We sell one-gang wall devices for halls and lavatories in Japanese homes. Buyers want one device that lights the lamp when someone moves in the dark and also switches the fan by hand, so we need a motion sensor switch with a hand switch in the same plate.

1. It fits a JIS C 8340 one-gang box with M4 screws at 83.5 mm. The box mouth is clear over 48 x 90 mm, except at the two screw lugs, which are 20 mm wide and 76 mm apart. Reach no more than 38 mm behind the wall face. Boxes may sit 2° out of level.
2. The plate is 70 x 120 mm, to match its neighbours on the wall. Nothing stands more than 16 mm off the wall in daily use. No fastenings show.
3. The sensor covers 3 m and 100° sideways, and switches 1.5 A of lamps at 100 V AC. Users can force the lamp on or off, and can blank the outer 20° of the view at either side.
4. Delay and darkness level are set without dismantling anything, but not changed by a stray hand.
5. The hand switch carries 15 A at 100 V and works even if the electronics fail. The same press in the same place turns the load on and off, at no more than 7 N and 6 mm, however slowly it is pressed. A 30 N press does no harm.
6. Connections take one or two solid wires of 1.6 or 2.0 mm, stripped 12 mm, and come free with a small screwdriver, on which an electrician may lean with up to 60 N. Connections of different poles lie at least 3 mm apart.
7. Dry rooms, 0 to 40 °C. No live part can be touched once fitted. Plastics that hold live parts are V-0 grade.
8. We need 200,000 a year at a factory cost of ¥1,500 or less.
9. We are a wiring-accessory maker. Our moulding tools take one material at a time, and assembly is by hand at benches.

The designer's answer:

**Two loads that must not depend on each other**

The lamp follows the sensor. The fan must work with the electronics dead, so it gets its own mechanical switch. I build two units, each a tub with a lid, and clip both into one steel frame. Each unit can be tested before they meet. The frame window holds three modules of 23.6 mm: one for the hand switch, two for the sensor.

| Choice | Taken | Alternative | Why it loses |
|---|---|---|---|
| Fan control | mechanical contacts | second relay on the sensor's board | stops when the electronics stop |
| Hand control | paddle hinged at one edge, push-on push-off | see-saw rocker | on and off need presses at opposite ends |
| Contact drive | over-centre spring | contact fixed to the moving rocker | a slow finger parts the contacts slowly and draws out the arc |
| Wire clamps | push-in springs | screws | five connections for two wires mean five to ten screws to buy and tighten |
| Lamp relay | latching | ordinary | its coil would draw current and make heat as long as the lamp burns |

**Spending the depth**

The switch mechanism ends 19.4 mm behind the wall face, where the terminal roofs begin. Behind that come 0.8 mm of brass, a 10 mm spring chamber and a 4 mm floor with the wire funnels: 19.4 + 0.8 + 10 + 4 = 34.2 mm. The sensor unit uses the same terminal depth.

The frame is 1 mm galvanised steel. Its flanges are 42.4 mm over their outside faces and pass the 48 mm box mouth. The screw slots are 9.5 mm long, so each M4 screw can shift 2.75 mm either way. At 41.75 mm from the centre that levels the device by 3.8°.

**One press, two answers**

The paddle turns about pins near its left edge. Its free edge is 37.7 mm from the pivot and the push button 24.7 mm. A 3 mm button stroke turns the paddle 7.0° and moves its free edge 4.6 mm. Then the rim lands on the switch cover and a foot lands on the frame, so a hard press goes there and not into the mechanism.

The button carries a loose cam. Two return springs of about 0.55 N each press the cam's flat head against the button and centre it. The cam's tip meets a rocker tilted 22° to one side, slides off the crest into the pocket on the other side, and tips the rocker over. The next press finds the opposite pocket. The paddle rests at one height, on or off.

**A snap that ignores the finger**

A toggle spring stands between the rocker's tail and a brass blade. Its rate is 70,000 x 0.4⁴ / (8 x 3.0³ x 4) = 2.1 N/mm. Wound 5.4 mm long and fitted at 3.9 mm, it pushes with about 3 N. The blade stays put until the rocker has passed its own centre and runs on alone.

- Contact force: 3 N on a 2.9 mm lever, over a 12 mm arm, gives 0.7 N before friction.
- Contact gap: 12 mm x sin 12° = 2.5 mm at the contact's centre.
- Current: the arm is 4.2 x 0.6 = 2.5 mm², so 15 A means 6 A/mm².

**Ten wires, one clamp design**

The cost target settles this. All five terminals use the same wire spring and release button, and the same basic brass cage. The wire lies on one leg of the cage and the spring's back on the other, so the clamping force stays in the brass. The funnel takes 2 mm of insulation and the bare wire runs 12 mm to the roof.

A screwdriver push tries to lift the terminal. In the switch, posts on the cover hold the terminals down, and ribs lead the fixed terminal's push to the left hooks. In the sensor, a separate retainer latches into the case, to keep the push off the circuit boards. Its latches have 0.2 mm of play, so a push can still nudge the boards, and samples must prove it.

**Seeing a person, and only there**

A polyethylene lens passes body heat. Nine facets of 12° span 108°, in two tiers, and face inward to stay clean. Two masks slide 25° round the lens, from 55° to 30° off the middle, to blank the outer part of either side. A partly covered facet still sees its whole strip, so the masks stop at a seam between facets: 2.5 x 12 = 30°. Parked, they leave 110° open. Two ledges stand 14 mm off the wall, 4.8 mm beyond the lens, and guard it.

A three-position selector stays in reach. The delay and darkness dials sit behind a small door. The door's hinge pins are cones, so a door forced past its stop comes out of its lugs and clips back.

**Pieces and processes**

| Pieces | Material | Process and what it asks |
|---|---|---|
| Cover plate, sub-plate, paddle, front housing, door, screw cap, knob, dials | ABS V0 | moulded; polished cavities for visible faces, hidden gates, legends engraved because tools take one material |
| Switch body, rear case, retainer, rocker, release buttons | PBT-GF30 V0 | moulded; draft, side cores for hook windows and barbs |
| Switch cover | PC V0 | moulded; side cores for barbs and hinge pins |
| Lens holder; masks | ABS V0; ABS | moulded |
| Push button; cam | acetal; PA6 | moulded; gates off the sliding faces |
| Lens | HDPE | moulded on a polished insert; facets draw straight out |
| Frame | galvanised steel DX51D | progressive stamping; holes clear of bends |
| Blade, terminals | brass C260 | stamped, then silver or tin plated; bend radius one thickness |
| Wire springs | stainless 301 | sheared and formed from 0.45 mm strip |
| Coil springs | stainless 304 | coiled |
| Boards | FR4 | etched and soldered |

Bought: contact rivets, detector, slide switch, trimmers, header and socket, clinch standoffs, M4 x 25 and M3 x 4 screws, and the other electronic parts, the lamp relay among them, which are not drawn.

**Bench order**

1. Rivet the contacts. Load release buttons, wire springs and terminals into the switch body.
2. Add blade, toggle spring and rocker, greased. Snap on the cover, then fit return springs, cam and button.
3. Load the rear case in the same way and snap in the retainer. Fit and solder the power board, then plug in the sensor board.
4. Add lens holder, dials, knob, lens, masks and the front housing with its door.
5. Clinch the standoffs into the frame and clip both units in.
6. On site: wire, screw to the box, press on paddle and screw cap, screw on the sub-plate, snap on the cover plate.

**Against the brief**

| Need | Verdict |
|---|---|
| Box fit, 38 mm depth, 2° levelling | met: 83.5 mm centres, 34.2 mm, 3.8°; the units, 70.4 mm tall, pass between lugs 76 mm apart |
| Plate 70 x 120, 16 mm projection, no visible fastenings | met: 14 mm at the ledges, door shut |
| 100° view | to be tested: the facets span 108°, and parked masks leave them all open |
| 3 m range, 1.5 A of lamps | to be tested |
| Force lamp on or off | to be tested: the selector has a position for each, but the relay's circuit is not drawn |
| Blank the outer 20° of the 100° view at either side | to be tested: the masks reach in to 30° from the middle, which closes 50 − 30 = 20°, where a stop at 34° would close only 16°; the edge is to be tried with the detector |
| Settings reachable but guarded | met: dials behind the door |
| 15 A | to be tested: the blade has no spare section, and its two greased feet carry the current too; their heat has to be worked out |
| Hand switch independent of electronics; same press on and off | met |
| 7 N | missed at the paddle's middle: estimated 5.4 to 5.8 N greased, pressed near the free edge, but 16.7 mm from the pins at least 5.4 x 35.4 / 16.7 = 11 N, reckoned from the dot; springs or levers must change, or the buyer must say whether 7 N at the dot is enough |
| 6 mm travel | met: 4.6 mm at the free edge |
| Snap at any finger speed | to be tested, with grease |
| 30 N press | to be tested |
| Wire sizes, two per connection, 12 mm strip | sizes met: two 2.3 mm holes, 12 mm bare; grip to be tested, above all on 1.6 mm wire, which lifts the springs only 1.6 − 1.3 = 0.3 mm |
| Screwdriver release and 60 N push | to be tested, once thinner strip or a wider loop keeps the wire springs from the set that a rough sum predicts at full release |
| 3 mm between poles | met: the sensor's poles are set 13 mm apart, because at 12.6 mm the wire springs of neighbouring poles could lean to within 2.9 mm of each other in their pockets; now 2.9 + 0.4 = 3.3 mm remains, which leaves 0.3 mm for moulding tolerance; 4.4 mm in the switch |
| No live part touchable; V-0 | V-0 met: the pieces holding live parts are V-0 grades; touch not shown: outward pieces are plastic, but the sensor's circuit is live, and the openings at masks, knob and door catch must be tried with test finger and probe |
| 0 to 40 °C | to be tested |
| One-material tools, bench assembly | met: each moulding is one material, and the pieces go together by hand |
| 200,000 a year | to be tested: the bench time for each device is not yet known |
| ¥1,500 | not costed; shared terminal parts and snap fits serve it |

Trade-offs I accept:

- Most of the paddle's travel feels idle while the cam finds its pocket.
- The paddle must come off hinge end first. Prised at the right, its hook can yield.

Still open:

- Run dry, the paddle may need 6 to 8 N and the blade has almost nothing left to flip it. Grease is part of the design, but the toggle's levers must give the blade more in hand.
- The sensor supply is to be fed straight from the mains through a series resistor, with a thermal link against it. Neither is in the model yet. The resistor's heat has to be worked out, and its behaviour after a component fault needs trials.

I don't accept wire springs that work close to taking a set at full release. A spring that has set grips less, and a loose wire at 15 A can start a fire. So the release buttons stop after 1.8 mm, just after the springs clear a 2.0 mm wire. That stroke turns the springs' tongues by about 12°, from a lean of 36° to 24°, and moves their tips from 1.3 to about 2.2 mm off the cage's leg: 0.2 mm clear of the wire. A stroke of 2.3 mm would open them to 2.4 mm and bend them about a fifth further, for nothing. But the shorter stroke takes only about a sixth off the bend, and a rough sum still predicts a set: most of the 12° sits in a loop 5.1 mm long, which strains 0.45 mm strip by about 0.8%, or 1,500 MPa, where even hard 301 yields. Thinner strip or a wider loop must be worked out before release, and the grip is still to be tested after repeated releases.

design.py (build123d, millimetres) builds the pieces and their assembly, and ends with product, the parts list, where each made piece names the folder of its shop programs. Part 1 of 2:

FILE: design.py
"""Flush wall switch: a push-on, push-off paddle above an infrared motion sensor.

Pieces are drawn with x to the right, y up the wall and z out of it."""
from math import asin, atan2, cos, degrees, hypot, radians, sin, sqrt, tan

from build123d import *


WALL, PLAY, DRAFT = 1.2, 0.2, 0.6
BARB, BARB_H, HOOK_T, HOOK_W, LATCH = 0.65, 1.7, 1.1, 3.5, 0.15  # all snap hooks, and the play behind a barb
RAMP = 45  # the holding face of a snap that pulls off again

# Cover plate and sub-plate
PLATE_W, PLATE_H, PLATE_BACK, PLATE_TOP, PLATE_WALL = 70, 120, 0.2, 8, 1.5
BEVEL_W, BEVEL_H, OPENING_W, OPENING_H, COLLAR_Z = 3, 3.5, 43.5, 91.6, 4.5
SNAP_X, SNAP_Z, BEAD, BEAD_W, SNAP_BAR, PRY_W, PRY_Z = 18, 1.4, 0.3, 8, (22, 1.8), 8, 1.5
SUB_W, SUB_H, SUB_TOP, SUB_OPENING, BOSS_D, BOSS_TOP, GATE_POCKET = 66.6, 116.6, 3.1, (48, 93.2), 7.4, 4, (0.4, 6)

# Mounting frame for a JIS C 8340 switch box: M4 screws at 83.5, plate screws at 101
FRAME_W, FRAME_H, FRAME_T, FRAME_R, BOX_PITCH, PLATE_PITCH, BOX_SLOT = 54, 112, 1, 3, 83.5, 101, (9.5, 4.5)
STANDOFF_D, STANDOFF_H = 4.2, 3
MODULE, WINDOW_W, WINDOW_H, FLANGE_L, FLANGE_Z, RELIEF_W = 23.6, 40.4, 71.2, 68, -7, 45.6
RIM_Y, RIM_TOP = (14, 46), 5
CLAW_Z, CLAW_ROOT, CLAW_W, CLAW_HOLE = -3, -14, 5, (5.4, 2.2)

# Both units are a tub with a lid
TUB_W, LID_W, LID_TOP, LID_HOOK_X, LID_HOOK_Z = 40, 47, FRAME_T + WALL, 16.3, -5.8
SWITCH_Y, SWITCH_H, SENSOR_Y, SENSOR_H = MODULE, MODULE - 2 * PLAY, -MODULE / 2, 2 * MODULE - 2 * PLAY

# Push-in terminal cell for two solid wires of 1.6 or 2.0, measured from the face of the cage's wire leg and the floor
STRIP_T, TERMINAL_W, CELL_L, CELL_W, CELL_H, CELL_FLOOR, ROOF_Z = 0.8, 9, 9.2, 9.7, 10, 4, -19.4
WIRE_HOLE, WIRE_PITCH, THROAT, MOUTH_D, MOUTH_H = 2.3, 5.6, 0.9, 4, 2  # the mouth takes insulation of 3.6
PIN_X, PIN_W, PIN_H, SLIT = 10.8, 1.4, 2.6, 0.7
LEAF_T, LEAF_W, LEAF_R, LEAF_SLANT, LEAF_PITCH, LEAF_GAP = 0.45, 4, 1.8, 36, 5.4, 1.3
RELEASE_T, RELEASE_HEAD, RELEASE_STEM, RELEASE_SUNK, RELEASE_TRAVEL = 1.2, 3, (3.7, 6.7), 0.7, 1.8  # for a 3 mm screwdriver

# Paddle
PADDLE_W, PADDLE_H, PADDLE_Y, PADDLE_BACK, PADDLE_TOP, PADDLE_WALL = 42, 30, 30.5, 6.8, 10.3, 1.5
LINES, LINE_PITCH, LINE_X, LINE_W, ENGRAVE, DOT_X, DOT_D = 23, 1.2, (-6, 17.2), 0.35, 0.2, 18.7, 1.8
PIVOT_X, PIVOT_Z, PIVOT_D, PADDLE_HOOK_X, PADDLE_FOOT = -16.7, 4.2, 2.2, 17, (38, 43)
EAR_GAP, EAR_W, EAR_T, EAR_MOUTH, EAR_SLIT = 19, 4.4, 3, 1.65, 1.4

# Switch mechanism
AXIS_X, AXIS_Y, STROKE, OVERTRAVEL = 8, 24.8, 3, 0.25
BUTTON_W, BUTTON_L, BUTTON_TOP, RIDGE_R, RIDGE_TOP = 8, 12.8, 7.5, 1.5, 8
WELL_W, WELL_FLOOR, GUIDE_TOP, CHANNEL = 12.8, -4.1, 4.8, (10.4, 4.2)
COVER_HOOK_T, HOOK_RIB_Z, CROSS_RIB = 1.6, -0.5, 15  # for a screwdriver's push of 60 N on a release button
CAM_Z, CAM_L, CAM_FLAT, CAM_HEAD, CAM_T, TIP_R, RETURN_PITCH = 6.3, 9.4, 2, (3.2, 1.3), 3, 0.5, 7.4
ROCKER_TILT, ROCKER_T, AXLE_D, AXLE_L, CRADLE_Y, CRADLE_TOP = 22, 3.6, 2, 18, 8, -2.5
CREST, CREST_R, POCKET, SEAT, HORN, TAIL_L, TAIL_R = 2.55, 0.15, (2.35, -0.2), (2.2, 0.75), (2.85, 1.1), 4.5, 0.4
TOGGLE_SPRING, RETURN_SPRING = (3.4, 0.4), (3, 0.25)  # outside, wire
TONGUE_W, TONGUE_LAND, TONGUE_TIP, TONGUE_H, BALL_D, BALL_LEAD = 2.65, 0.5, 1, 1.5, 2.2, 0.25  # in the toggle spring's bore of 2.6
BLADE_T, BLADE_W, BLADE_H, BLADE_TILT, ARM_W, NOSE_X, NOSE_W = 0.6, 9.6, 5, 6, 4.2, (-14.6, -8), 5
FOOT_H, TOE_GAP, TOE_H, NOTCH_W, COMMON_X, FIXED_X = 2.9, 7.2, 0.7, 0.9, 6.4, -18
CONTACT_ARM, CONTACT_D, CONTACT_H, CONTACT_CROWN, SHANK_D, UPSET_D, UPSET_H = 12, 3.2, 0.7, 0.2, 1.6, 2.4, 0.4
ROCKER_Z, SADDLE_Z = WELL_FLOOR - WALL - AXLE_D / 2, ROOF_Z + BLADE_T / 2 * sin(radians(BLADE_TILT))
FLOOR_Z, BUTTON_FOOT, ARM_Z = ROOF_Z - STRIP_T - CELL_H, WELL_FLOOR + STROKE + OVERTRAVEL, ROOF_Z + 2 * CONTACT_H - SADDLE_Z

# Sensor front
FACE_W, FACE_Y, FACE_Z, FACE_BEVEL, DECK_Z, STEP_Y, SEAM_Y = 42.6, (-45.4, 15), 8.5, (0.9, 0.4), 6.25, -5.9, -36
LEDGE_TOP, UPPER_LEDGE, LOWER_LEDGE, LEDGE_FALL = 14, (-20.2, -16.4), (-35.9, -32.5), 1.2
RECESS_X, RECESS_Z = (12.2, 20.2), 4
DOOR_X, DOOR_TOP, DOOR_R, DOOR_SLOPE, DOOR_OPENS = (-20.2, 21.1), 13, 60, 1.8, 130
HINGE_X, HINGE_Z, HINGE_D, LUG_R, LUG_T = -18.7, 8.2, 2, 1.9, 1.4
LUG_ROOM = 0.8  # the upper lug stands back from the door's top edge, so that it can spring clear of the paddle
HINGE_L, HINGE_ARM, NAIL_LIP, NAIL_UNDERCUT = 0.6, 14, 9.3, 0.9
NAIL_X, NAIL_EDGE, NAIL_L, NAIL_TOP, ARROW = 18.6, 21.3, 11.8, 10.8, (2.6, 3.4)
CATCH_Y, CATCH_X, CATCH_Z, CATCH_ROOT = 4.2, 18.7, 7, 12.6
CATCH_W, CATCH_T, CATCH_H, CATCH_NOSE = 1.6, 1.1, 1.45, 1.2
CAP_HOOK_X, CAP_HOOK_Y, CAP_HOLE, SCREW_NOTCH = 20, -40.7, (2, 4), 14
SELECTOR_Y, SELECTOR_WINDOW, SELECTOR_STEP, KNOB_W, KNOB_L, KNOB_TOP = -12.3, (10, 7.6), 2, 5, 7, 12.6
LENS_Y, LENS_Z, LENS_R, LENS_L, LENS_KEY = -25.7, -1.6, 10.8, 16, 1.2
LENS_RIM, LENS_T, FACETS, FACET_PITCH, GROOVE, FOCUS, INDEX = 0.8, 0.8, 9, 12, 0.5, 10, 1.53  # as thin as will fill
TIERS = (-6.5, -1.5, 20), (-1.5, 5.5, 0)  # from, to, and the angle at which each looks down
MASK_R, MASK_T, MASK_L, MASK_EDGE, MASK_SPAN, MASK_FOOT, MASK_TRAVEL, MASK_GRIP = 13.8, 1, 13.2, 55, 45, 14, 25, 0.25

# Inside the sensor
FRONT_HOOK_X, FRONT_HOOK_Y, FRONT_HOOK_Z, FRONT_HOOK_T = 18.55, (-30.5, -11), -2, 1.3
RETAINER_T, PAWL_X, PAWL_Y, PAWL_Z, PAWL_T, PAWL_BARB = 1.6, 18.4, 6.9, -8, 1.4, 0.9
DIAL_PITCH, DIAL_Y, DIAL_D, DIAL_TURN, SHAFT_D, SHAFT_FLAT, TRIMMER_W, TRIMMER_H = 18, 4.2, 7, 110, 2, 0.4, 6.4, 3.6
DIAL_STOP_R, DIAL_STOP_D, POST_D, PEG_HOLE = 5.5, 1.6, 2.4, 1.6
STEM_W, STEM_TOP, SLIDE_CASE = 2, 6.5, (13, 6.4, 4.8)
BOARD_T, BOARD_W, SENSOR_BOARD_Z, SENSOR_BOARD_Y, POWER_BOARD_Z, POWER_BOARD_Y = 1.6, 36.6, -6.1, (-32, 8.4), -16, (-30.4, 3)
POST_X, POST_Y, SEAT_Y, TERMINAL_Y, TERMINAL_PITCH, TAG_HOLE = 15.2, (-30.6, 5.5), (-26, -6), 9.2, 13, 1.8
HEADER_X, HEADER_Y, HEADER_PINS, HEADER_PITCH, HEADER_HOLE, HEADER_PIN, SOCKET_H = -16.2, -19.5, 4, 2.54, 1, 0.64, 5.7

CUT = Mode.SUBTRACT
SENSOR_BOARD_TOP, DECK_BACK, FACE_BACK = SENSOR_BOARD_Z + BOARD_T, DECK_Z - WALL, FACE_Z - WALL
KNOB_FLANGE, DIAL_FLANGE = (FACE_BACK - WALL, FACE_BACK - 0.1), (DECK_BACK - WALL - PLAY, DECK_BACK - 0.3)
SWITCH_CELLS = [Pos(AXIS_X + COMMON_X, AXIS_Y, FLOOR_Z) * Rot(0, 0, 180), Pos(AXIS_X + FIXED_X, AXIS_Y, FLOOR_Z)]
SENSOR_CELLS = [Pos(k * TERMINAL_PITCH, TERMINAL_Y, FLOOR_Z) * Rot(0, 0, -90) for k in (-1, 0, 1)]
HEADER_HOLES = [(HEADER_X, HEADER_Y + (k - (HEADER_PINS - 1) / 2) * HEADER_PITCH) for k in range(HEADER_PINS)]
TAG_HOLES = [(k * TERMINAL_PITCH, TERMINAL_Y - PIN_X) for k in (-1, 0, 1)]
PEG_HOLES = [(s * POST_X, POST_Y[1]) for s in (-1, 1)]
DIALS = [(s * DIAL_PITCH / 2, DIAL_Y) for s in (-1, 1)]
FRONT_HOOKS = [Pos(s * FRONT_HOOK_X, y) * Rot(0, 0, -90 * s) for s in (-1, 1) for y in FRONT_HOOK_Y]
FRONT_ROOTS = DECK_BACK, FACE_BACK, DECK_BACK, FACE_BACK
PAWLS = [Pos(s * PAWL_X, PAWL_Y) * Rot(0, 0, -90 * s) for s in (-1, 1)]
SNAPS = [Rot(0, 0, a) * Pos(x, PLATE_H / 2 - PLATE_WALL, SNAP_Z) for a in (0, 180) for x in (-SNAP_X, SNAP_X)]
LUGS = (STEP_Y, STEP_Y + LUG_T), (FACE_Y[1] - LUG_ROOM - LUG_T, FACE_Y[1] - LUG_ROOM)
BUTTON_BARBS = [Rot(0, 0, a) * Pos(0, BUTTON_W / 2) for a in (-90, 90)]
PADDLE_HOOK = Pos(PADDLE_HOOK_X, AXIS_Y) * Rot(0, 0, -90)
EARS = [Pos(PIVOT_X, PADDLE_Y) * Rot(0, 0, a) * Pos(0, EAR_GAP / 2) for a in (0, 180)]
CAP_HOOKS = [Pos(s * CAP_HOOK_X, CAP_HOOK_Y) * Rot(0, 0, -90 * s) for s in (-1, 1)]
CAP_HOLES = [(s * (CAP_HOOK_X + PLAY - CAP_HOLE[0] / 2), y) for s in (-1, 1) for y in (CAP_HOOK_Y, -CAP_HOOK_Y)]


def span(size, middle=0):
    """From and to: a pair as it is, or a width about its middle."""
    return size if isinstance(size, tuple) else (middle - size / 2, middle + size / 2)


def mirrored(half):
    """A whole profile from its right half."""
    return [*half, *[(-x, z) for x, z in reversed(half)]]


def turned(x, z, angle):
    """A point of the xz plane, turned about y."""
    a = radians(angle)
    return x * cos(a) + z * sin(a), z * cos(a) - x * sin(a)


def pad(x, y, z, r=0, draft=DRAFT, blend=0, mode=Mode.ADD):
    """A rectangle with corners r, sketched at z[0] and extruded to z[1] with draft; blend rounds the far edges."""
    (x0, x1), (y0, y1) = span(x), span(y)
    with BuildPart() as tool:
        with BuildSketch(), Locations(((x0 + x1) / 2, (y0 + y1) / 2)):
            RectangleRounded(x1 - x0, y1 - y0, r) if r else Rectangle(x1 - x0, y1 - y0)
        extrude(amount=abs(z[1] - z[0]), taper=draft)
        if blend:
            fillet(tool.faces().sort_by(Axis.Z)[-1].edges(), blend)
    add(Pos(0, 0, z[0]) * (tool.part if z[1] > z[0] else tool.part.mirror(Plane.XY)), mode=mode)


def peg(d, z, draft=DRAFT, mode=Mode.ADD):
    """A circle, sketched at z[0] and extruded to z[1] with draft."""
    h, end = abs(z[1] - z[0]), Plane((0, 0, z[0]), z_dir=(0, 0, z[1] - z[0]))
    add(Solid.make_cone(d / 2, d / 2 - h * tan(radians(draft)), h, end) if draft else Solid.make_cylinder(d / 2, h, end), mode=mode)


def rod(d, x, y, z, mode=Mode.ADD):
    """A cylinder along y."""
    y0, y1 = span(y)
    add(Solid.make_cylinder(d / 2, y1 - y0, Plane((x, y0, z), z_dir=(0, 1, 0))), mode=mode)


def prism(points, along, plane=Plane.XZ, radii=None, mode=Mode.ADD):
    """A side profile, with radii at numbered corners, extruded along y (or along x from Plane.YZ)."""
    a, b = span(along)
    with BuildPart() as tool:
        with BuildSketch(plane.offset(-b if plane == Plane.XZ else a)) as side:
            Polygon(*points, align=None)
            for k, r in (radii or {}).items():
                fillet(side.vertices().sort_by_distance(points[k])[0], r)
        extrude(amount=b - a, dir=plane.z_dir)
    add(tool.part, mode=mode)


def strip(points, thickness, radius, width):
    """Bent strip along a centre line in the xz plane."""
    with BuildPart() as tool:
        with BuildSketch(Plane.XZ):
            with BuildLine():
                FilletPolyline(*points, radius=radius + thickness / 2)
            trace(line_width=thickness)
        extrude(amount=width / 2, both=True)
    add(tool.part)


def lathe(half, mode=Mode.ADD):
    """A profile of radii and heights, revolved about z."""
    with BuildPart() as tool:
        with BuildSketch(Plane.XZ):
            Polygon((0, half[0][1]), *half, (0, half[-1][1]), align=None)
        revolve(axis=Axis.Z)
    add(tool.part, mode=mode)


def barb_tip(z, ramp):
    return z - (BARB - PLAY) * tan(radians(ramp))


def barb(width, z, ramp=0, reach=BARB):
    """A barb toward +y: it holds an edge at z, and has its lead-in below."""
    tip = barb_tip(z, ramp)
    top = tip + (BARB + 0.4) * tan(radians(ramp))
    prism([(-0.4, top), (reach, tip), (reach, tip - 0.4), (-0.1, tip - BARB_H), (-0.4, tip - BARB_H)], width, Plane.YZ)


def hook(root, z, thickness=HOOK_T, ramp=0):
    pad(HOOK_W + PLAY, (-thickness, 0), (root, barb_tip(z, ramp) - BARB_H))
    barb(HOOK_W, z, ramp)


def hook_window(z):
    pad(HOOK_W + 2 * PLAY, (0, 2), (z + LATCH, z - BARB_H - PLAY), draft=0, mode=CUT)


def lid_hooks(y, h):
    return [Pos(x, y + s * (h / 2 - WALL - PLAY)) * Rot(0, 0, 90 - 90 * s) for x in (-LID_HOOK_X, LID_HOOK_X) for s in (-1, 1)]


def claws(modules):
    return [Pos(s * TUB_W / 2, k * MODULE) * Rot(0, 0, -90 * s) for k in modules for s in (-1, 1)]


def tub(y, h, floor, modules):
    """An open box with windows for its lid's hooks, and claws for the frame."""
    pad(TUB_W, span(h, y), (FRAME_T, floor - WALL), r=1.8, blend=0.8)
    pad(TUB_W - 2 * WALL, span(h - 2 * WALL, y), (FRAME_T, floor), r=0.9, blend=0.4, mode=CUT)
    with Locations(*lid_hooks(y, h)):
        hook_window(LID_HOOK_Z)
    with Locations(*claws(modules)):
        barb(CLAW_W, CLAW_Z - PLAY)
        with GridLocations(2 * CLAW_W + 2 * WALL, 0, 2, 1):  # ribs that centre it between the frame's flanges
            prism([(-0.4, FRAME_T), (PLAY, FRAME_T), (PLAY, CLAW_Z + 1), (-0.2, CLAW_Z - 1), (-0.4, CLAW_Z - 1)], WALL, Plane.YZ)
        with GridLocations(CLAW_W + WALL + PLAY, 0, 2, 1):  # slits that let the claw spring
            pad(WALL, (-WALL - PLAY, 1), (FRAME_T, CLAW_ROOT + WALL / 2), draft=0, mode=CUT)
            rod(WALL, 0, (-WALL - PLAY, 1), CLAW_ROOT + WALL / 2, CUT)


def lid(y, h, modules, hook_t=HOOK_T):
    """It rests on the frame; its notches let a screwdriver press the tub's claws in."""
    pad(LID_W, span(h, y), (FRAME_T, LID_TOP), r=1.5)
    with Locations(*claws(modules)):
        pad(CLAW_W, (0, LID_W), (LID_TOP, FRAME_T), draft=0, mode=CUT)
    with Locations(*lid_hooks(y, h)):
        hook(FRAME_T, LID_HOOK_Z, hook_t)


def cell():
    """The pocket of a push-in terminal, its two wire funnels, and the screwdriver slot in which its release button is sunk."""
    back, (x0, x1) = -CELL_FLOOR, RELEASE_STEM
    pad(span(CELL_L + 2 * STRIP_T + 0.3, CELL_L / 2), CELL_W, (CELL_H, 0), mode=CUT)
    pad((x1 + 2 * PLAY, CELL_L - PLAY), RELEASE_T, (0, CELL_H / 2))  # parts the springs
    pad((x0 - PLAY / 2, x1 + PLAY / 2), RELEASE_T + PLAY, (0, back), draft=0, mode=CUT)
    with Locations((WIRE_HOLE / 2, 0)), GridLocations(0, WIRE_PITCH, 1, 2):
        lathe([(MOUTH_D / 2, back), (MOUTH_D / 2 - 0.1, back + MOUTH_H), (WIRE_HOLE / 2, -THROAT), (WIRE_HOLE / 2, 0)], CUT)
    with GridLocations(0, CELL_W - 2.8, 1, 2):  # cored to an even wall
        pad((x0 + 0.7, CELL_L + 0.5), 2.8, (back, -WALL), r=0.5, mode=CUT)


# Plate and mounting
def make_cover_plate():
    with BuildPart() as plate:
        pad(PLATE_W, PLATE_H, (PLATE_BACK, PLATE_TOP), draft=1)
        top = plate.faces().sort_by(Axis.Z)[-1]
        chamfer(top.edges().filter_by(Axis.Y), BEVEL_W, BEVEL_H, reference=top)
        fillet(plate.edges().filter_by(Axis.Y).filter_by_position(Axis.Z, 1, PLATE_TOP), 3)
        ends = plate.faces().sort_by(Axis.Y)
        fillet((ends[0].edges() + ends[-1].edges()).filter_by_position(Axis.Z, 1, PLATE_TOP), 1)
        with BuildPart(mode=CUT) as room:
            pad(PLATE_W - 2 * PLATE_WALL, PLATE_H - 2 * PLATE_WALL, (PLATE_BACK, PLATE_TOP - PLATE_WALL), draft=1)
            top = room.faces().sort_by(Axis.Z)[-1]
            chamfer(top.edges().filter_by(Axis.Y), BEVEL_W - 0.7, BEVEL_H - 0.8, reference=top)
            fillet(room.edges() - room.faces().sort_by(Axis.Z)[0].edges(), 0.5)
        pad(OPENING_W + 2 * WALL, OPENING_H + 2 * WALL, (PLATE_TOP - PLATE_WALL, COLLAR_Z), r=2)
        pad(OPENING_W, OPENING_H, (PLATE_TOP, COLLAR_Z), r=1, mode=CUT)
        fillet(plate.faces().sort_by(Axis.Z)[-1].inner_wires()[0].edges(), 0.3)
        with Locations(*SNAPS):  # ramped beads that catch under the sub-plate's noses
            tip, foot = -BEAD * tan(radians(RAMP)), PLATE_BACK - SNAP_Z
            prism([(BEAD, -tip), (-BEAD, tip), (-BEAD, tip - 0.15), (0.2, foot), (BEAD, foot)], BEAD_W, Plane.YZ)
        pad(PRY_W, span(4, -PLATE_H / 2), (PLATE_BACK, PRY_Z), mode=CUT)  # pry notch
    return plate.part

def make_sub_plate():
    with BuildPart() as sub:
        pad(SUB_W, SUB_H, (SNAP_Z, SUB_TOP), r=1.5)
        pad(SUB_W - WALL, SUB_H - WALL, (SNAP_Z, 0), r=1.5)
        pad(SUB_W - 3 * WALL, SUB_H - 3 * WALL, (0, FRAME_T), r=1, blend=0.4, mode=CUT)
        with GridLocations(SUB_OPENING[0] + 3 * WALL, 0, 2, 1):  # ribs that back the cover plate
            pad(WALL, SUB_OPENING[1], (SUB_TOP, PLATE_TOP - PLATE_WALL))
        with GridLocations(0, PLATE_PITCH, 1, 2):
            peg(BOSS_D, (SUB_TOP, BOSS_TOP))
            peg(STANDOFF_D + 2 * PLAY, (FRAME_T, STANDOFF_H), mode=CUT)
            peg(3.4, (BOSS_TOP, 0), 0, CUT)
        pad(*SUB_OPENING, (SUB_TOP, 0), r=1.5, mode=CUT)
        with Locations(*SNAPS):  # a slot makes the edge a springy bar; its nose lies on the cover plate's wall and leads the bead over
            top, slot = SUB_TOP - SNAP_Z, -PLAY - SNAP_BAR[1]
            pad(SNAP_BAR[0], (slot - WALL, slot), (top, -SNAP_Z), r=0.5, mode=CUT)
            prism([(-0.6, 0), (-0.03, 0), (-0.04, 0.5), (-0.3, top), (-0.6, top)], BEAD_W + 1, Plane.YZ)
        with GridLocations(FRAME_W + 2.3, sum(RIM_Y), 2, 2):  # slots for the frame's rims
            pad(2.5, RIM_Y[1] - RIM_Y[0] + 4 * PLAY, (SUB_TOP, 0), r=0.4, mode=CUT)
        pad((SUB_W / 2 - GATE_POCKET[0], SUB_W), GATE_POCKET[1], (SUB_TOP, SNAP_Z), mode=CUT)  # keeps the gate off the cover plate
    return sub.part

def make_frame():
    with BuildPart() as frame:
        with BuildSketch():
            RectangleRounded(FRAME_W, FRAME_H, FRAME_R)
            RectangleRounded(RELIEF_W, WINDOW_H, 0.6, mode=CUT)
            with GridLocations(0, BOX_PITCH, 1, 2):
                SlotOverall(*BOX_SLOT, mode=CUT)
            with GridLocations(0, PLATE_PITCH, 1, 2):
                Circle(STANDOFF_D / 2, mode=CUT)
            with Locations(*CAP_HOLES):
                Rectangle(*CAP_HOLE, mode=CUT)
        extrude(amount=FRAME_T)
        with PolarLocations(0, 2):
            x = (WINDOW_W + FRAME_T) / 2
            strip([(RELIEF_W / 2, FRAME_T / 2), (x, FRAME_T / 2), (x, FLANGE_Z)], FRAME_T, FRAME_T, FLANGE_L)
        with PolarLocations(0, 2), GridLocations(0, sum(RIM_Y), 1, 2):  # rims that carry the screws' load past the window's corners
            x = FRAME_W / 2 + 1.5 * FRAME_T
            strip([(FRAME_W / 2 - 1, FRAME_T / 2), (x, FRAME_T / 2), (x, RIM_TOP)], FRAME_T, FRAME_T, RIM_Y[1] - RIM_Y[0])
        with GridLocations(0, MODULE, 1, 3):
            pad(FRAME_W, CLAW_HOLE[0], (CLAW_Z, CLAW_Z - CLAW_HOLE[1]), draft=0, mode=CUT)
    return frame.part


# Push-in terminals
def cage():
    """A brass U round the springs: the wires lie on one leg and the springs' backs on the other, so no plastic carries the clamp."""
    roof, (x0, x1) = CELL_H + STRIP_T / 2, span(CELL_L + STRIP_T, CELL_L / 2)
    strip([(x0, 0), (x0, roof), (x1, roof), (x1, 0)], STRIP_T, STRIP_T, TERMINAL_W)


def make_common_terminal():
    with BuildPart() as common:
        cage()
        with Locations((COMMON_X, 0)), GridLocations(0, TOE_GAP - PLAY + 2, 1, 2):  # notches for the blade's toes
            pad(NOTCH_W, 2, (CELL_H, CELL_H + STRIP_T), draft=0, mode=CUT)
    return common.part


def make_fixed_terminal():
    with BuildPart() as fixed:
        cage()
        with Locations((-FIXED_X - CONTACT_ARM, 0)):
            peg(SHANK_D, (CELL_H, CELL_H + STRIP_T), 0, CUT)
    return fixed.part


PIN_ROOT, PIN_TOP = CELL_L - 1.5 * STRIP_T, POWER_BOARD_Z + PIN_H - FLOOR_Z


def make_sensor_terminal():
    """Its solder pin is cut from the middle of the back leg."""
    roof = CELL_H + STRIP_T / 2
    with BuildPart() as tag:
        cage()
        pad((PIN_ROOT, PIN_X), PIN_W + 2 * SLIT, (0, PIN_TOP), draft=0, mode=CUT)
        strip([(PIN_ROOT, roof), (PIN_X, roof), (PIN_X, PIN_TOP)], STRIP_T, STRIP_T, PIN_W)
    return tag.part


LEAF_BEND, LEAF_TOP = (CELL_L - LEAF_R - LEAF_T, LEAF_R + LEAF_T), CELL_H - STRIP_T
LEAF_TONGUE = (LEAF_BEND[0] - LEAF_BEND[1] * cos(radians(LEAF_SLANT)) - LEAF_GAP) / sin(radians(LEAF_SLANT))


def make_wire_spring():
    with BuildPart() as leaf:
        with BuildSketch(Plane.XZ):
            with BuildLine():
                loop = CenterArc(LEAF_BEND, LEAF_R + LEAF_T / 2, 0, LEAF_SLANT - 180)
                PolarLine(loop @ 0, LEAF_TOP - LEAF_BEND[1], 90)
                PolarLine(loop @ 1, LEAF_TONGUE, 90 + LEAF_SLANT)
            trace(line_width=LEAF_T)
        extrude(amount=LEAF_W / 2, both=True)
    return leaf.part


def make_release_button():
    """Its shoulders lift both springs, and its finger stops it on the terminal's roof."""
    tip = LEAF_BEND[1] * (1 - sin(radians(LEAF_SLANT))) + LEAF_TONGUE * cos(radians(LEAF_SLANT))
    shoulder = tip - (RELEASE_HEAD - LEAF_GAP) / tan(radians(LEAF_SLANT))
    with BuildPart() as button:
        pad((PLAY / 2, RELEASE_HEAD), RELEASE_HEAD, (0, shoulder))
        pad((STRIP_T, RELEASE_STEM[1]), RELEASE_T, (0, shoulder))
        pad((STRIP_T, RELEASE_HEAD), RELEASE_T - 0.1, (shoulder, CELL_H - RELEASE_TRAVEL))
        pad(RELEASE_STEM, RELEASE_T, (0, RELEASE_SUNK - CELL_FLOOR))
    return button.part


# Paddle switch
def make_paddle():
    ceiling = PADDLE_TOP - PADDLE_WALL
    with BuildPart() as paddle:
        pad(PADDLE_W, span(PADDLE_H, PADDLE_Y), (PADDLE_BACK, PADDLE_TOP), r=1.5, draft=1, blend=0.8)
        pad(PADDLE_W - 2 * WALL, span(PADDLE_H - 2 * WALL, PADDLE_Y), (PADDLE_BACK, ceiling), r=0.6, blend=0.4, mode=CUT)
        with Locations((0, PADDLE_Y)), GridLocations(0, LINE_PITCH, 1, LINES):
            pad(LINE_X, LINE_W, (PADDLE_TOP, PADDLE_TOP - ENGRAVE), draft=10, mode=CUT)
        with Locations((DOT_X, PADDLE_Y, PADDLE_TOP - 0.4)):
            Sphere(hypot(DOT_D / 2, 0.4))
        with Locations((0, AXIS_Y)), GridLocations(0, RETURN_PITCH, 1, 2):  # ribs that press the button and end short of its guide
            pad((PIVOT_X + EAR_W, AXIS_X + RIDGE_R), 0.9, (ceiling, RIDGE_TOP))
        with Locations(*EARS):  # forks that clip on the hinge pins: the paddle pulls off at this end to free the upper box screw
            foot, mouth = LID_TOP + 0.35, EAR_MOUTH / 2
            pad(EAR_W, (0, EAR_T), (ceiling, foot))
            rod(PIVOT_D + 0.1, 0, (0, EAR_T), PIVOT_Z, CUT)
            half = [(mouth + 0.4, foot), (mouth, foot + 0.7), (mouth, PIVOT_Z), (EAR_SLIT / 2, PIVOT_Z), (EAR_SLIT / 2 - 0.05, ceiling)]
            prism(mirrored(half), (0, EAR_T), mode=CUT)
        # Under a hard press the rim lands on the switch cover, and this foot on the frame
        pad((PADDLE_W / 2 - WALL, PADDLE_W / 2), PADDLE_FOOT, (PADDLE_BACK, PADDLE_BACK - WALL))
        with Locations(PADDLE_HOOK):  # its square barb stops the paddle as it snaps back, and slides out once the forks are off
            hook(ceiling, FRAME_T)
            pad(HOOK_W, (-0.2, BARB + 0.1), (ceiling, PADDLE_BACK), draft=0)
    return paddle.part


def make_switch_body():
    floor, x0, x1 = CLAW_ROOT - 0.5, AXIS_X + FIXED_X - STRIP_T - 0.3, AXIS_X + COMMON_X + STRIP_T + 0.3
    room = BLADE_W + 0.7
    with BuildPart() as body:
        tub(SWITCH_Y, SWITCH_H, floor, [1])
        pad(span(WALL, AXIS_X), (SWITCH_Y - SWITCH_H / 2 + 0.7, AXIS_Y - AXLE_L / 2), (floor, CRADLE_TOP))  # braces the lower fork
        with Locations((AXIS_X, AXIS_Y)):
            with PolarLocations(0, 2):  # forks that guide the rocker's axle while its spring is still slack
                pad(AXLE_D + 2 * WALL + PLAY, (CRADLE_Y, AXLE_L / 2 + 1), (floor, CRADLE_TOP))
            half = [(AXLE_D / 2 + 0.05, ROCKER_Z), (AXLE_D / 2 + 0.1, CRADLE_TOP - 0.8), (AXLE_D / 2 + 0.5, CRADLE_TOP)]
            prism(mirrored(half), AXLE_L + PLAY, mode=CUT)
            rod(AXLE_D + 0.1, 0, AXLE_L + PLAY, ROCKER_Z, CUT)
        with Locations((0, AXIS_Y)):
            pad((x0 - WALL, x1 + WALL), room + 2 * WALL, (floor, FLOOR_Z - CELL_FLOOR), r=1, blend=0.5)
            pad((x0, x1), room, (floor + 0.5, FLOOR_Z + CELL_H), mode=CUT)
            between = AXIS_X + FIXED_X + CELL_L + STRIP_T + WALL, AXIS_X + COMMON_X - CELL_L - STRIP_T - WALL
            pad(between, CELL_W, (FLOOR_Z - CELL_FLOOR, FLOOR_Z + CELL_H - WALL), mode=CUT)
        with Locations(*SWITCH_CELLS):
            cell()
    return body.part


def make_switch_cover():
    well, under = (BUTTON_W + 2 * PLAY, BUTTON_L + 2 * PLAY), WELL_FLOOR - WALL
    nose_x, nose_z = turned(NOSE_X[0], ARM_Z + BLADE_T, 2 * BLADE_TILT)
    with BuildPart() as cover:
        pad((-LID_W / 2, PIVOT_X + EAR_W), (SWITCH_Y, PADDLE_Y + EAR_GAP / 2 + EAR_T), (FRAME_T, LID_TOP), r=1.5)
        lid(SWITCH_Y, SWITCH_H, [1], COVER_HOOK_T)
        with Locations(*EARS):  # the paddle's hinge pins
            pad(EAR_W, (-1.5, -0.1), (LID_TOP, PIVOT_Z + 1.6))
            rod(PIVOT_D, 0, (-0.5, EAR_T), PIVOT_Z)
        with Locations((0, SWITCH_Y)), GridLocations(2 * LID_HOOK_X, 0, 2, 1):  # cross ribs keep the hooks from bending out of their windows
            pad(WALL, SWITCH_H - 4 * WALL, (FRAME_T, HOOK_RIB_Z))
        pad(span(WALL, -LID_HOOK_X), span(CROSS_RIB, SWITCH_Y), (FRAME_T, under))
        with Locations(PADDLE_HOOK):
            pad(HOOK_W + 3 * PLAY, (-2 * HOOK_T, PLAY), (LID_TOP, HOOK_RIB_Z), mode=CUT)
        with Locations((AXIS_X, AXIS_Y)):
            pad(WELL_W, well[1] + 2 * WALL, (FRAME_T, under), r=2.2)  # its underside keeps the rocker's axle in the forks
            with GridLocations(well[0] + WALL, 0, 2, 1):  # guides of the button
                pad(WALL, BUTTON_L - 2, (LID_TOP, GUIDE_TOP))
            pad(*well, (LID_TOP, WELL_FLOOR), r=1, mode=CUT)
            pad(*CHANNEL, (under, FRAME_T), mode=CUT)
            with GridLocations(0, RETURN_PITCH, 1, 2):
                peg(2.2, (WELL_FLOOR, WELL_FLOOR + 1.5), 5)
            # Posts hold the terminals down, away from the arc; a rib stops the open blade
            post = FIXED_X + STRIP_T
            pad((post, post + 1.5), TERMINAL_W - 1, (FRAME_T, ROOF_Z))
            pad((post + 0.5, nose_x + 1), 1.5, (FRAME_T, SADDLE_Z + nose_z))
            with GridLocations(0, TERMINAL_W - 1, 1, 2):  # ribs carry a screwdriver's push from the post to the well and the left hooks
                pad((-LID_HOOK_X - AXIS_X, WALL - WELL_W / 2), WALL, (FRAME_T, under))
            with GridLocations(0, TERMINAL_W - 2.4, 1, 2):
                pad((COMMON_X - STRIP_T - 3, COMMON_X - STRIP_T), 1.5, (under, ROOF_Z))
    return cover.part


def make_push_button():
    ceiling = CAM_Z - 0.5
    with BuildPart() as button:
        pad(BUTTON_W, BUTTON_L, (BUTTON_FOOT, BUTTON_TOP), r=1)
        rod(2 * RIDGE_R, 0, BUTTON_L - 2, RIDGE_TOP - RIDGE_R)
        with Locations(*BUTTON_BARBS):
            barb(HOOK_W, FRAME_T - LATCH)
        pad(BUTTON_W - 2, BUTTON_L - 2, (BUTTON_FOOT, ceiling), mode=CUT)
        prism(mirrored([(CAM_FLAT / 2 + 0.6, ceiling), (CAM_FLAT / 2 + 0.05, CAM_Z)]), BUTTON_L - 2.3, mode=CUT)  # the cam's seat
    return button.part


def make_cam():
    """The return springs press its flat head on the button. It swings only by tipping on an edge of that flat, so their whole
    preload brings it back to the middle. Its tip, the rocker's axle and the blade's feet run in contact grease."""
    width, height = CAM_HEAD
    with BuildPart() as cam:
        prism(mirrored([(width / 2, -height), (CAM_FLAT / 2, 0)]), BUTTON_L - 2.6)
        prism(mirrored([(TIP_R, -CAM_L), (TIP_R + 0.03, 2.5 - CAM_L), (1.1, -height)]), CAM_T)
        rod(2 * TIP_R, 0, CAM_T, -CAM_L)
        with GridLocations(0, RETURN_PITCH, 1, 2):
            peg(2.2, (-height, -height - 1.2), 15)
    return cam.part


SHOULDER = turned(CHANNEL[0] / 2 + 0.8, AXLE_D / 2, ROCKER_TILT)


def make_rocker():
    """Its crest leads the cam into the raised pocket, its tail swings the toggle spring, and a shoulder stops it under the cover."""
    neck = turned(3.6, AXLE_D / 2, ROCKER_TILT)
    half = [POCKET, HORN, (HORN[0] + 0.8, HORN[1] - 0.3), neck, SHOULDER, (SHOULDER[0], SHOULDER[1] - 1), (1.3, -2), (TAIL_R, -TAIL_L)]
    with BuildPart() as rocker:
        prism([(0, CREST), *mirrored(half)], ROCKER_T, radii={0: CREST_R, 1: TIP_R - 0.05, 2 * len(half): TIP_R - 0.05})
        rod(2 * TAIL_R, 0, ROCKER_T, -TAIL_L)
        with Locations((0, 0, -TAIL_L - BALL_LEAD)):  # a ball-ended spigot, which stays two wires deep in the spring however it leans
            Sphere(BALL_D / 2)
            peg(BALL_D, (0, TAIL_L - AXLE_D / 2), -DRAFT)
        rod(AXLE_D, 0, AXLE_L, 0)
    return rocker.part


# The toggle spring stands between the blade's top and the rocker's tail. The blade stays on its stop until the rocker has passed
# its own dead centre and runs on by itself; then it snaps over, however slowly the paddle is pressed.
BLADE_TOP, TAIL_END = turned(0, BLADE_H, -BLADE_TILT), turned(0, -TAIL_L, -ROCKER_TILT)
TOGGLE_RUN = TAIL_END[0] - BLADE_TOP[0], ROCKER_Z + TAIL_END[1] - SADDLE_Z - BLADE_TOP[1]
TOGGLE_LEAN = degrees(atan2(*TOGGLE_RUN))
TOGGLE_FOOT = BLADE_T / 2 * sin(radians(TOGGLE_LEAN + BLADE_TILT))
TOGGLE_L, RETURN_L = hypot(*TOGGLE_RUN) - TOGGLE_FOOT - TAIL_R, CAM_Z - CAM_HEAD[1] - WELL_FLOOR
KNEE = (ARM_Z + BLADE_T / 2) / cos(radians(BLADE_TILT))
TONGUE = [(TONGUE_W / 2, BLADE_H), (TONGUE_W / 2, BLADE_H + TONGUE_LAND), (TONGUE_TIP / 2, BLADE_H + TONGUE_H)]


def coil(size, length):
    with BuildPart() as spring:
        peg(size[0], (0, length), 0)
        peg(size[0] - 2 * size[1], (0, length), 0, CUT)
    return spring.part


def make_toggle_spring():
    return coil(TOGGLE_SPRING, TOGGLE_L)


def make_return_spring():
    return coil(RETURN_SPRING, RETURN_L)


def make_blade():
    """Drawn closed. It stands on edge on the common terminal, with two toes in its notches; the contact arm is bent out between them."""
    knee = turned(0, KNEE, -BLADE_TILT)
    with BuildPart() as blade:
        with Locations(Rot(0, -BLADE_TILT, 0)):
            pad(BLADE_T, BLADE_W, (-TOE_H, BLADE_H), draft=0)
            pad(2, TOE_GAP, (0, -TOE_H), draft=0, mode=CUT)
            pad(2, ARM_W + 2 * BLADE_T, (0, FOOT_H), draft=0, mode=CUT)
            prism(mirrored(TONGUE), BLADE_T, Plane.YZ)  # its corners grip the spring's end coil, which rocks on it in grease
        strip([turned(0, FOOT_H, -BLADE_TILT), knee, (NOSE_X[1], knee[1])], BLADE_T, BLADE_T, ARM_W)
        pad(NOSE_X, NOSE_W, (ARM_Z, ARM_Z + BLADE_T), draft=0)
        with Locations((-CONTACT_ARM, 0)):
            peg(SHANK_D, (ARM_Z, ARM_Z + BLADE_T), 0, CUT)
    return blade.part


# Sensor unit
def bow(top, edge):
    """Diameter and centre height of the arc that rises from the face's edges to top."""
    r = (FACE_W**2 / 4 + (top - edge) ** 2) / (2 * (top - edge))
    return 2 * r, top - r


def recess():
    """The funnel between the two ledges."""
    (x0, x1), low, high, top = RECESS_X, LOWER_LEDGE[1], UPPER_LEDGE[0], LEDGE_TOP + 0.1
    with BuildPart() as room:
        half = [(x0, RECESS_Z), (x1, FACE_Z), (FACE_W, FACE_Z), (FACE_W, 2 * LEDGE_TOP)]
        prism(mirrored(half), PLATE_H)
        prism([(low, RECESS_Z), (high - 0.2, RECESS_Z), (high, top), (low - LEDGE_FALL, top)], PLATE_W, Plane.YZ, mode=Mode.INTERSECT)
    return room.part


def face(y, back):
    """A length of the sensor's face, with its bevelled sides."""
    (w, h), x = FACE_BEVEL, FACE_W / 2
    with BuildPart() as block:
        pad(FACE_W, FACE_Y, (back, FACE_Z), r=1.2, blend=0.3)
        prism(mirrored([(x + w, back), (x + w, FACE_Z - 2 * h), (x - w, FACE_Z)]), PLATE_H, mode=Mode.INTERSECT)
        pad(PLATE_W, y, (back, FACE_Z), mode=Mode.INTERSECT)
    add(block.part)


def make_screw_cap():
    """The face below the lower ledge. It pulls off to free the lower box screw; its seam lies under the ledge"""
    y0, y1 = FACE_Y[0], SEAM_Y - 0.1
    with BuildPart() as cap:
        face((y0 - 1, y1), FRAME_T)
        pad(FACE_W - 2 * WALL, (y0 + WALL, y1 - WALL), (FRAME_T, FACE_BACK), r=0.5, blend=0.3, mode=CUT)
        pad(SCREW_NOTCH, span(4, y0), (FRAME_T, COLLAR_Z), mode=CUT)  # clears the screw anywhere in its slot, and takes a blade
        with Locations(*CAP_HOOKS):
            pad(HOOK_W + 2, (-HOOK_T, 3), (FRAME_T, FACE_BACK), draft=0, mode=CUT)
            hook(FACE_BACK, 0, ramp=RAMP)
    return cap.part

def make_front_housing():
    inside, (d, z) = FACE_W - 2 * WALL, bow(LEDGE_TOP, FACE_Z + 0.1)
    x0, x1 = RECESS_X
    with BuildPart() as front:
        face((SEAM_Y, FACE_Y[1] + 1), LID_TOP)
        pad((HINGE_X + LUG_R, FACE_W), (STEP_Y, FACE_Y[1] + 1), (FACE_Z, DECK_Z), draft=0, mode=CUT)  # the deck under the door
        for y in (LUGS[0][1], LUGS[1][0]), (LUGS[1][1], FACE_Y[1] + 1):
            pad(FACE_W + 1, y, (FACE_Z, DECK_Z), draft=0, mode=CUT)
        with BuildPart() as ledges:
            pad(FACE_W - 2 * FACE_BEVEL[0], (LOWER_LEDGE[0], UPPER_LEDGE[1]), (FACE_Z, LEDGE_TOP + 1), draft=1)
            rod(d, 0, 100, z, Mode.INTERSECT)
        # Hollows from behind
        pad(inside, (STEP_Y - 2, FACE_Y[1] - WALL), (LID_TOP, DECK_BACK), mode=CUT)
        pad(inside, (UPPER_LEDGE[0] + 1, STEP_Y - WALL), (LID_TOP, FACE_BACK), mode=CUT)
        with BuildPart(mode=CUT):
            prism(mirrored([(x1, LID_TOP), (x1, FACE_Z - 1.5), (x0, RECESS_Z - 1.5)]), PLATE_H)
            pad(inside, (LOWER_LEDGE[0] + WALL, UPPER_LEDGE[1]), (LID_TOP, FACE_BACK), mode=Mode.INTERSECT)
        with BuildPart(mode=CUT):
            pad(inside - 8, (UPPER_LEDGE[0] + 1.1, UPPER_LEDGE[1] - 1.1), (FACE_BACK, LEDGE_TOP))
            rod(d - 2 * 1.4, 0, 100, z, Mode.INTERSECT)
        with BuildPart(mode=CUT):  # room for the lens, and the masks' tracks
            rod(2 * LENS_R + PLAY, 0, 100, LENS_Z)
            for start in MASK_EDGE - MASK_TRAVEL, -90:
                end = Plane((0, LENS_Y - (MASK_L + PLAY) / 2, LENS_Z), Vector(0, 0, 1).rotate(Axis.Y, start), (0, 1, 0))
                add(Solid.make_cylinder(MASK_R + 0.02, MASK_L + PLAY, end, 90 - MASK_EDGE + MASK_TRAVEL))
            pad(40, span(LENS_L + 2 * PLAY + 0.1, LENS_Y), (LID_TOP, LEDGE_TOP), mode=Mode.INTERSECT)
        pad(SELECTOR_WINDOW[0], span(SELECTOR_WINDOW[1], SELECTOR_Y), (FACE_Z, FACE_BACK), r=0.4, mode=CUT)
        for y in LUGS:  # the door's hinge
            rod(2 * LUG_R, HINGE_X, y, HINGE_Z)
            rod(HINGE_D, HINGE_X, (y[0], y[1] + PLAY), HINGE_Z, CUT)
        pad(span(HINGE_D, HINGE_X), (LUGS[0][0], LUGS[0][1] + PLAY), (LID_TOP, HINGE_Z), draft=0, mode=CUT)  # core window
        # A slit sets the upper lug on a springy arm, which gives 1 mm to let both of the door's pins in and out
        pad((-FACE_W / 2 + 0.6, HINGE_X + HINGE_ARM + 1), (LUGS[1][0] - 0.2, FACE_Y[1] - WALL / 2), (DECK_BACK, LID_TOP))
        pad((-FACE_W, HINGE_X + HINGE_ARM), (LUGS[1][0] - 1, LUGS[1][0]), (DECK_Z, LID_TOP), draft=0, mode=CUT)
        # The door's catch on a springy tongue
        pad((CATCH_X - 2 * CATCH_T, CATCH_X + CATCH_NOSE + 0.05), (CATCH_Y - 1.8, CATCH_ROOT), (DECK_Z, DECK_BACK), draft=0, mode=CUT)
        pad((CATCH_X - CATCH_T, CATCH_X), (CATCH_Y - CATCH_W / 2, CATCH_ROOT + PLAY), (DECK_BACK, CATCH_Z + CATCH_H))
        pad((CATCH_X - 2 * CATCH_T, CATCH_X + 0.3), (CATCH_ROOT, CATCH_ROOT + CATCH_T), (DECK_Z, CATCH_Z + CATCH_H))
        with Locations((CATCH_X, CATCH_Y, CATCH_Z)):  # its ramp lies 0.2 into the door's edge, and draws the door shut
            prism([(-0.1, -0.7), (CATCH_NOSE, 0.33), (CATCH_NOSE, 0.8), (0.55, CATCH_H), (-0.1, CATCH_H)], CATCH_W - 0.1)
        with Locations(*DIALS):  # dial holes, stops and ticks
            stop = DIAL_TURN + degrees(asin(DIAL_STOP_D / DIAL_STOP_R))
            with PolarLocations(DIAL_STOP_R, 2, 90 - stop, 2 * stop, endpoint=True):
                peg(DIAL_STOP_D, (DECK_BACK, DIAL_FLANGE[0]))
            peg(DIAL_D + 2 * PLAY, (DECK_Z, DECK_BACK), mode=CUT)
            with PolarLocations(DIAL_D / 2 + 1.5, 5, 90 - DIAL_TURN, 2 * DIAL_TURN, endpoint=True):
                pad(1.2, 0.4, (DECK_Z, DECK_Z - ENGRAVE), mode=CUT)
        with Locations(*FRONT_HOOKS[::2]):  # roots under the funnel
            pad(HOOK_W + 2, (-FRONT_HOOK_T, 2), (DECK_BACK, FACE_BACK), draft=0)
        for place, root in zip(FRONT_HOOKS, FRONT_ROOTS):
            with Locations(place):
                pad(HOOK_W + 2, (0, 3), (LID_TOP, root), draft=0, mode=CUT)
                hook(root, FRONT_HOOK_Z, FRONT_HOOK_T)
        add(recess(), mode=CUT)
    return front.part


def make_door():
    (x0, x1), y0, y1, back = DOOR_X, STEP_Y + PLAY, FACE_Y[1], DECK_Z + 0.1
    with BuildPart() as door:
        prism([(y0, back), (y1, back), (y1, FACE_Z), (y1 - DOOR_SLOPE, DOOR_TOP + 0.1), (y0 + 0.1, DOOR_TOP + 0.1)], 50, Plane.YZ)
        rod(2 * DOOR_R, 0, 50, DOOR_TOP - DOOR_R, Mode.INTERSECT)
        prism([(x0, back), (x1 + 1, back), (x1 + 1, 15), (x0, 15)], 50, radii={0: HINGE_X - x0}, mode=Mode.INTERSECT)
        pad((x0 - 5, x1), (y0 - 5, y1), (back, 15), r=1.2, mode=Mode.INTERSECT)
        with BuildPart(mode=CUT):
            a, b = y0 + WALL, y1 - WALL
            hollow = [(a, back), (b, back), (b, FACE_Z - 0.3), (b - DOOR_SLOPE, DOOR_TOP), (a + 0.1, DOOR_TOP)]
            prism(hollow, (HINGE_X + LUG_R + WALL, CATCH_X + CATCH_NOSE / 2), Plane.YZ)
            rod(2 * (DOOR_R - WALL), 0, 50, DOOR_TOP - DOOR_R, Mode.INTERSECT)
        lugs = LUGS[0][1] + 0.1, LUGS[1][0] - 0.1
        for y in (y0 - 1, lugs[0]), (lugs[1], y1 + 1):
            pad((x0 - 1, HINGE_X + LUG_R + PLAY), y, (back, DOOR_TOP), draft=0, mode=CUT)
        # Conical hinge pins: pushed past its stop, the door cams out of the lugs unharmed, and it clips back in
        with Locations(*[Pos(HINGE_X, y, HINGE_Z) * Rot(a, 0, 0) for y, a in zip(lugs, (90, -90))]):
            peg(HINGE_D, (0, HINGE_L), RAMP)
        pad((HINGE_X + 0.3, HINGE_X + LUG_R + 2), (lugs[0] + WALL, lugs[1] - WALL), (back, FACE_Z + 0.3), mode=CUT)
        with Locations((0, CATCH_Y)):
            prism([(NAIL_X, NAIL_LIP), (NAIL_EDGE, NAIL_LIP), (NAIL_EDGE, NAIL_LIP + 0.9), (NAIL_X + 1.3, NAIL_TOP), (NAIL_X, NAIL_TOP)], NAIL_L)
            pad((NAIL_EDGE - NAIL_UNDERCUT, NAIL_EDGE), NAIL_L, (back, NAIL_LIP), draft=0, mode=CUT)  # room for a nail
            pad((CATCH_X + CATCH_NOSE / 2, x1 + 1), 2, (NAIL_TOP, CATCH_Z), draft=0, mode=CUT)
        with BuildPart(mode=CUT):  # the arrow, and the selector's three ticks
            with BuildSketch(Plane.XY.offset(FACE_Z)):
                tip, base = NAIL_X - 0.3 - ARROW[0], NAIL_X - 0.3
                Polygon((tip, CATCH_Y), (base, CATCH_Y - ARROW[1] / 2), (base, CATCH_Y + ARROW[1] / 2), align=None)
                with Locations((0, y0 + 0.9)), GridLocations(SELECTOR_STEP, 0, 3, 1):
                    Rectangle(0.6, 1.1)
            extrude(amount=DOOR_TOP)
            rod(2 * (DOOR_R - ENGRAVE), 0, 50, DOOR_TOP - DOOR_R, CUT)
    return door.part


def make_selector_knob():
    back, flange = KNOB_FLANGE
    with BuildPart() as knob:
        pad(SELECTOR_WINDOW[0] + 2 * SELECTOR_STEP + 1.2, SELECTOR_WINDOW[1] + 1.6, KNOB_FLANGE, r=0.5)
        with BuildPart():
            half = [(KNOB_W / 2, flange), (KNOB_W / 2, FACE_Z + 1), (1.3, KNOB_TOP), (0.4, KNOB_TOP), (0.2, KNOB_TOP - 0.3)]
            prism(mirrored(half), 10)
            pad(10, KNOB_L, (flange, KNOB_TOP), draft=2, mode=Mode.INTERSECT)
        pad(STEM_W + 2 * WALL, STEM_W + 2 * WALL, (back, LID_TOP + 0.1), r=0.5)
        pad(STEM_W + PLAY, STEM_W + PLAY, (LID_TOP + 0.1, KNOB_TOP - 1.6), mode=CUT)  # slips over the switch's stem
    return knob.part


def keyed(d, z, mode=Mode.ADD):
    """A shaft with a flat."""
    with BuildPart() as shaft:
        peg(d, z, 0)
        pad((d / 2 - SHAFT_FLAT, d), 2 * d, z, draft=0, mode=CUT)
    add(shaft.part, mode=mode)


def make_dial():
    (back, flange), seat = DIAL_FLANGE, SENSOR_BOARD_TOP + TRIMMER_H
    with BuildPart() as dial:
        peg(DIAL_D + 2, DIAL_FLANGE)
        pad(DIAL_STOP_D, (0, DIAL_STOP_R + 0.4), DIAL_FLANGE)  # meets the stops, and so spares the shaft
        peg(DIAL_D, (flange, DECK_Z))
        prism([(-0.8, DECK_Z), (0.8, DECK_Z), (0.5, DECK_Z + 2), (-0.5, DECK_Z + 2)], (-2, DIAL_D / 2 - PLAY))
        peg(SHAFT_D + 1, (back, seat))
        keyed(SHAFT_D - PLAY, (seat, seat - 2.8))
    return dial.part


def sector(r, y, angle, mode=Mode.ADD):
    """A slice of a cylinder about y, centred on +z."""
    y0, y1 = span(y)
    add(Solid.make_cylinder(r, y1 - y0, Plane((0, y0, 0), Vector(0, 0, 1).rotate(Axis.Y, -angle / 2), (0, 1, 0)), angle), mode=mode)


def fresnel_facet():
    """One column of zones. Its bulge focuses sideways and its grooves up and down, so each tier meets on the detector."""
    bulge, grooves = 1 / (1 / (FOCUS * (INDEX - 1)) - 1 / LENS_R), []
    for y0, y1, look in TIERS:
        for k in range(round((y1 - y0) / GROOVE)):
            y, ray = y0 + k * GROOVE, sin(radians(look))
            out = atan2(-y - GROOVE / 2, FOCUS)
            rise = GROOVE * (sin(out) - ray) / (sqrt(INDEX**2 - ray**2) - cos(out))
            grooves += [(bulge + max(-rise, 0), y), (bulge + max(rise, 0), y + GROOVE)]
    with BuildPart() as facet:
        with Locations(Pos(0, 0, LENS_R - LENS_T + bulge) * Rot(-90, 0, 0)):
            lathe(list(dict.fromkeys(grooves)))
        sector(LENS_R, LENS_L, FACET_PITCH, Mode.INTERSECT)
    return facet.part


def make_lens():
    facet = fresnel_facet()
    with BuildPart() as lens:
        rod(2 * LENS_R, 0, LENS_L + 1, LENS_Z)
        rod(2 * (LENS_R - LENS_RIM), 0, LENS_L + 1, LENS_Z, CUT)
        with Locations((0, 0, LENS_Z)):  # the facets face inward
            sector(LENS_R - 0.2, (TIERS[0][0], TIERS[-1][1]), FACETS * FACET_PITCH, CUT)
            with Locations(*[Rot(0, (k - FACETS // 2) * FACET_PITCH, 0) for k in range(FACETS)]):
                add(facet)
        pad(30, LENS_L, (LID_TOP, LENS_Z + LENS_R + 1), mode=Mode.INTERSECT)
        with GridLocations(0, LENS_L, 1, 2):  # notches for the holder's keys
            pad(LENS_KEY + PLAY, 2, (LENS_Z + LENS_R, LID_TOP), draft=0, mode=CUT)
    return lens.part


def make_mask():
    """Drawn about the lens's axis. Its foot presses on the middle of the springy lens, which keeps it set."""
    foot, front = LENS_R - MASK_GRIP, Plane.YZ.rotated((0, -MASK_FOOT, 0))
    with BuildPart() as mask:
        with BuildSketch(front), Locations((0, MASK_R - MASK_T / 2)):
            Rectangle(MASK_L, MASK_T)
        revolve(axis=Axis.Y, revolution_arc=MASK_SPAN)
        with BuildSketch(front), Locations((0, (MASK_R + foot) / 2)):
            Rectangle(WALL, MASK_R - foot)
        revolve(axis=Axis.Y, revolution_arc=MASK_FOOT)
        with BuildSketch(front), Locations((0, MASK_R)):  # nail lip
            Rectangle(MASK_L - 3, 1)
        revolve(axis=Axis.Y, revolution_arc=3)
    return mask.part
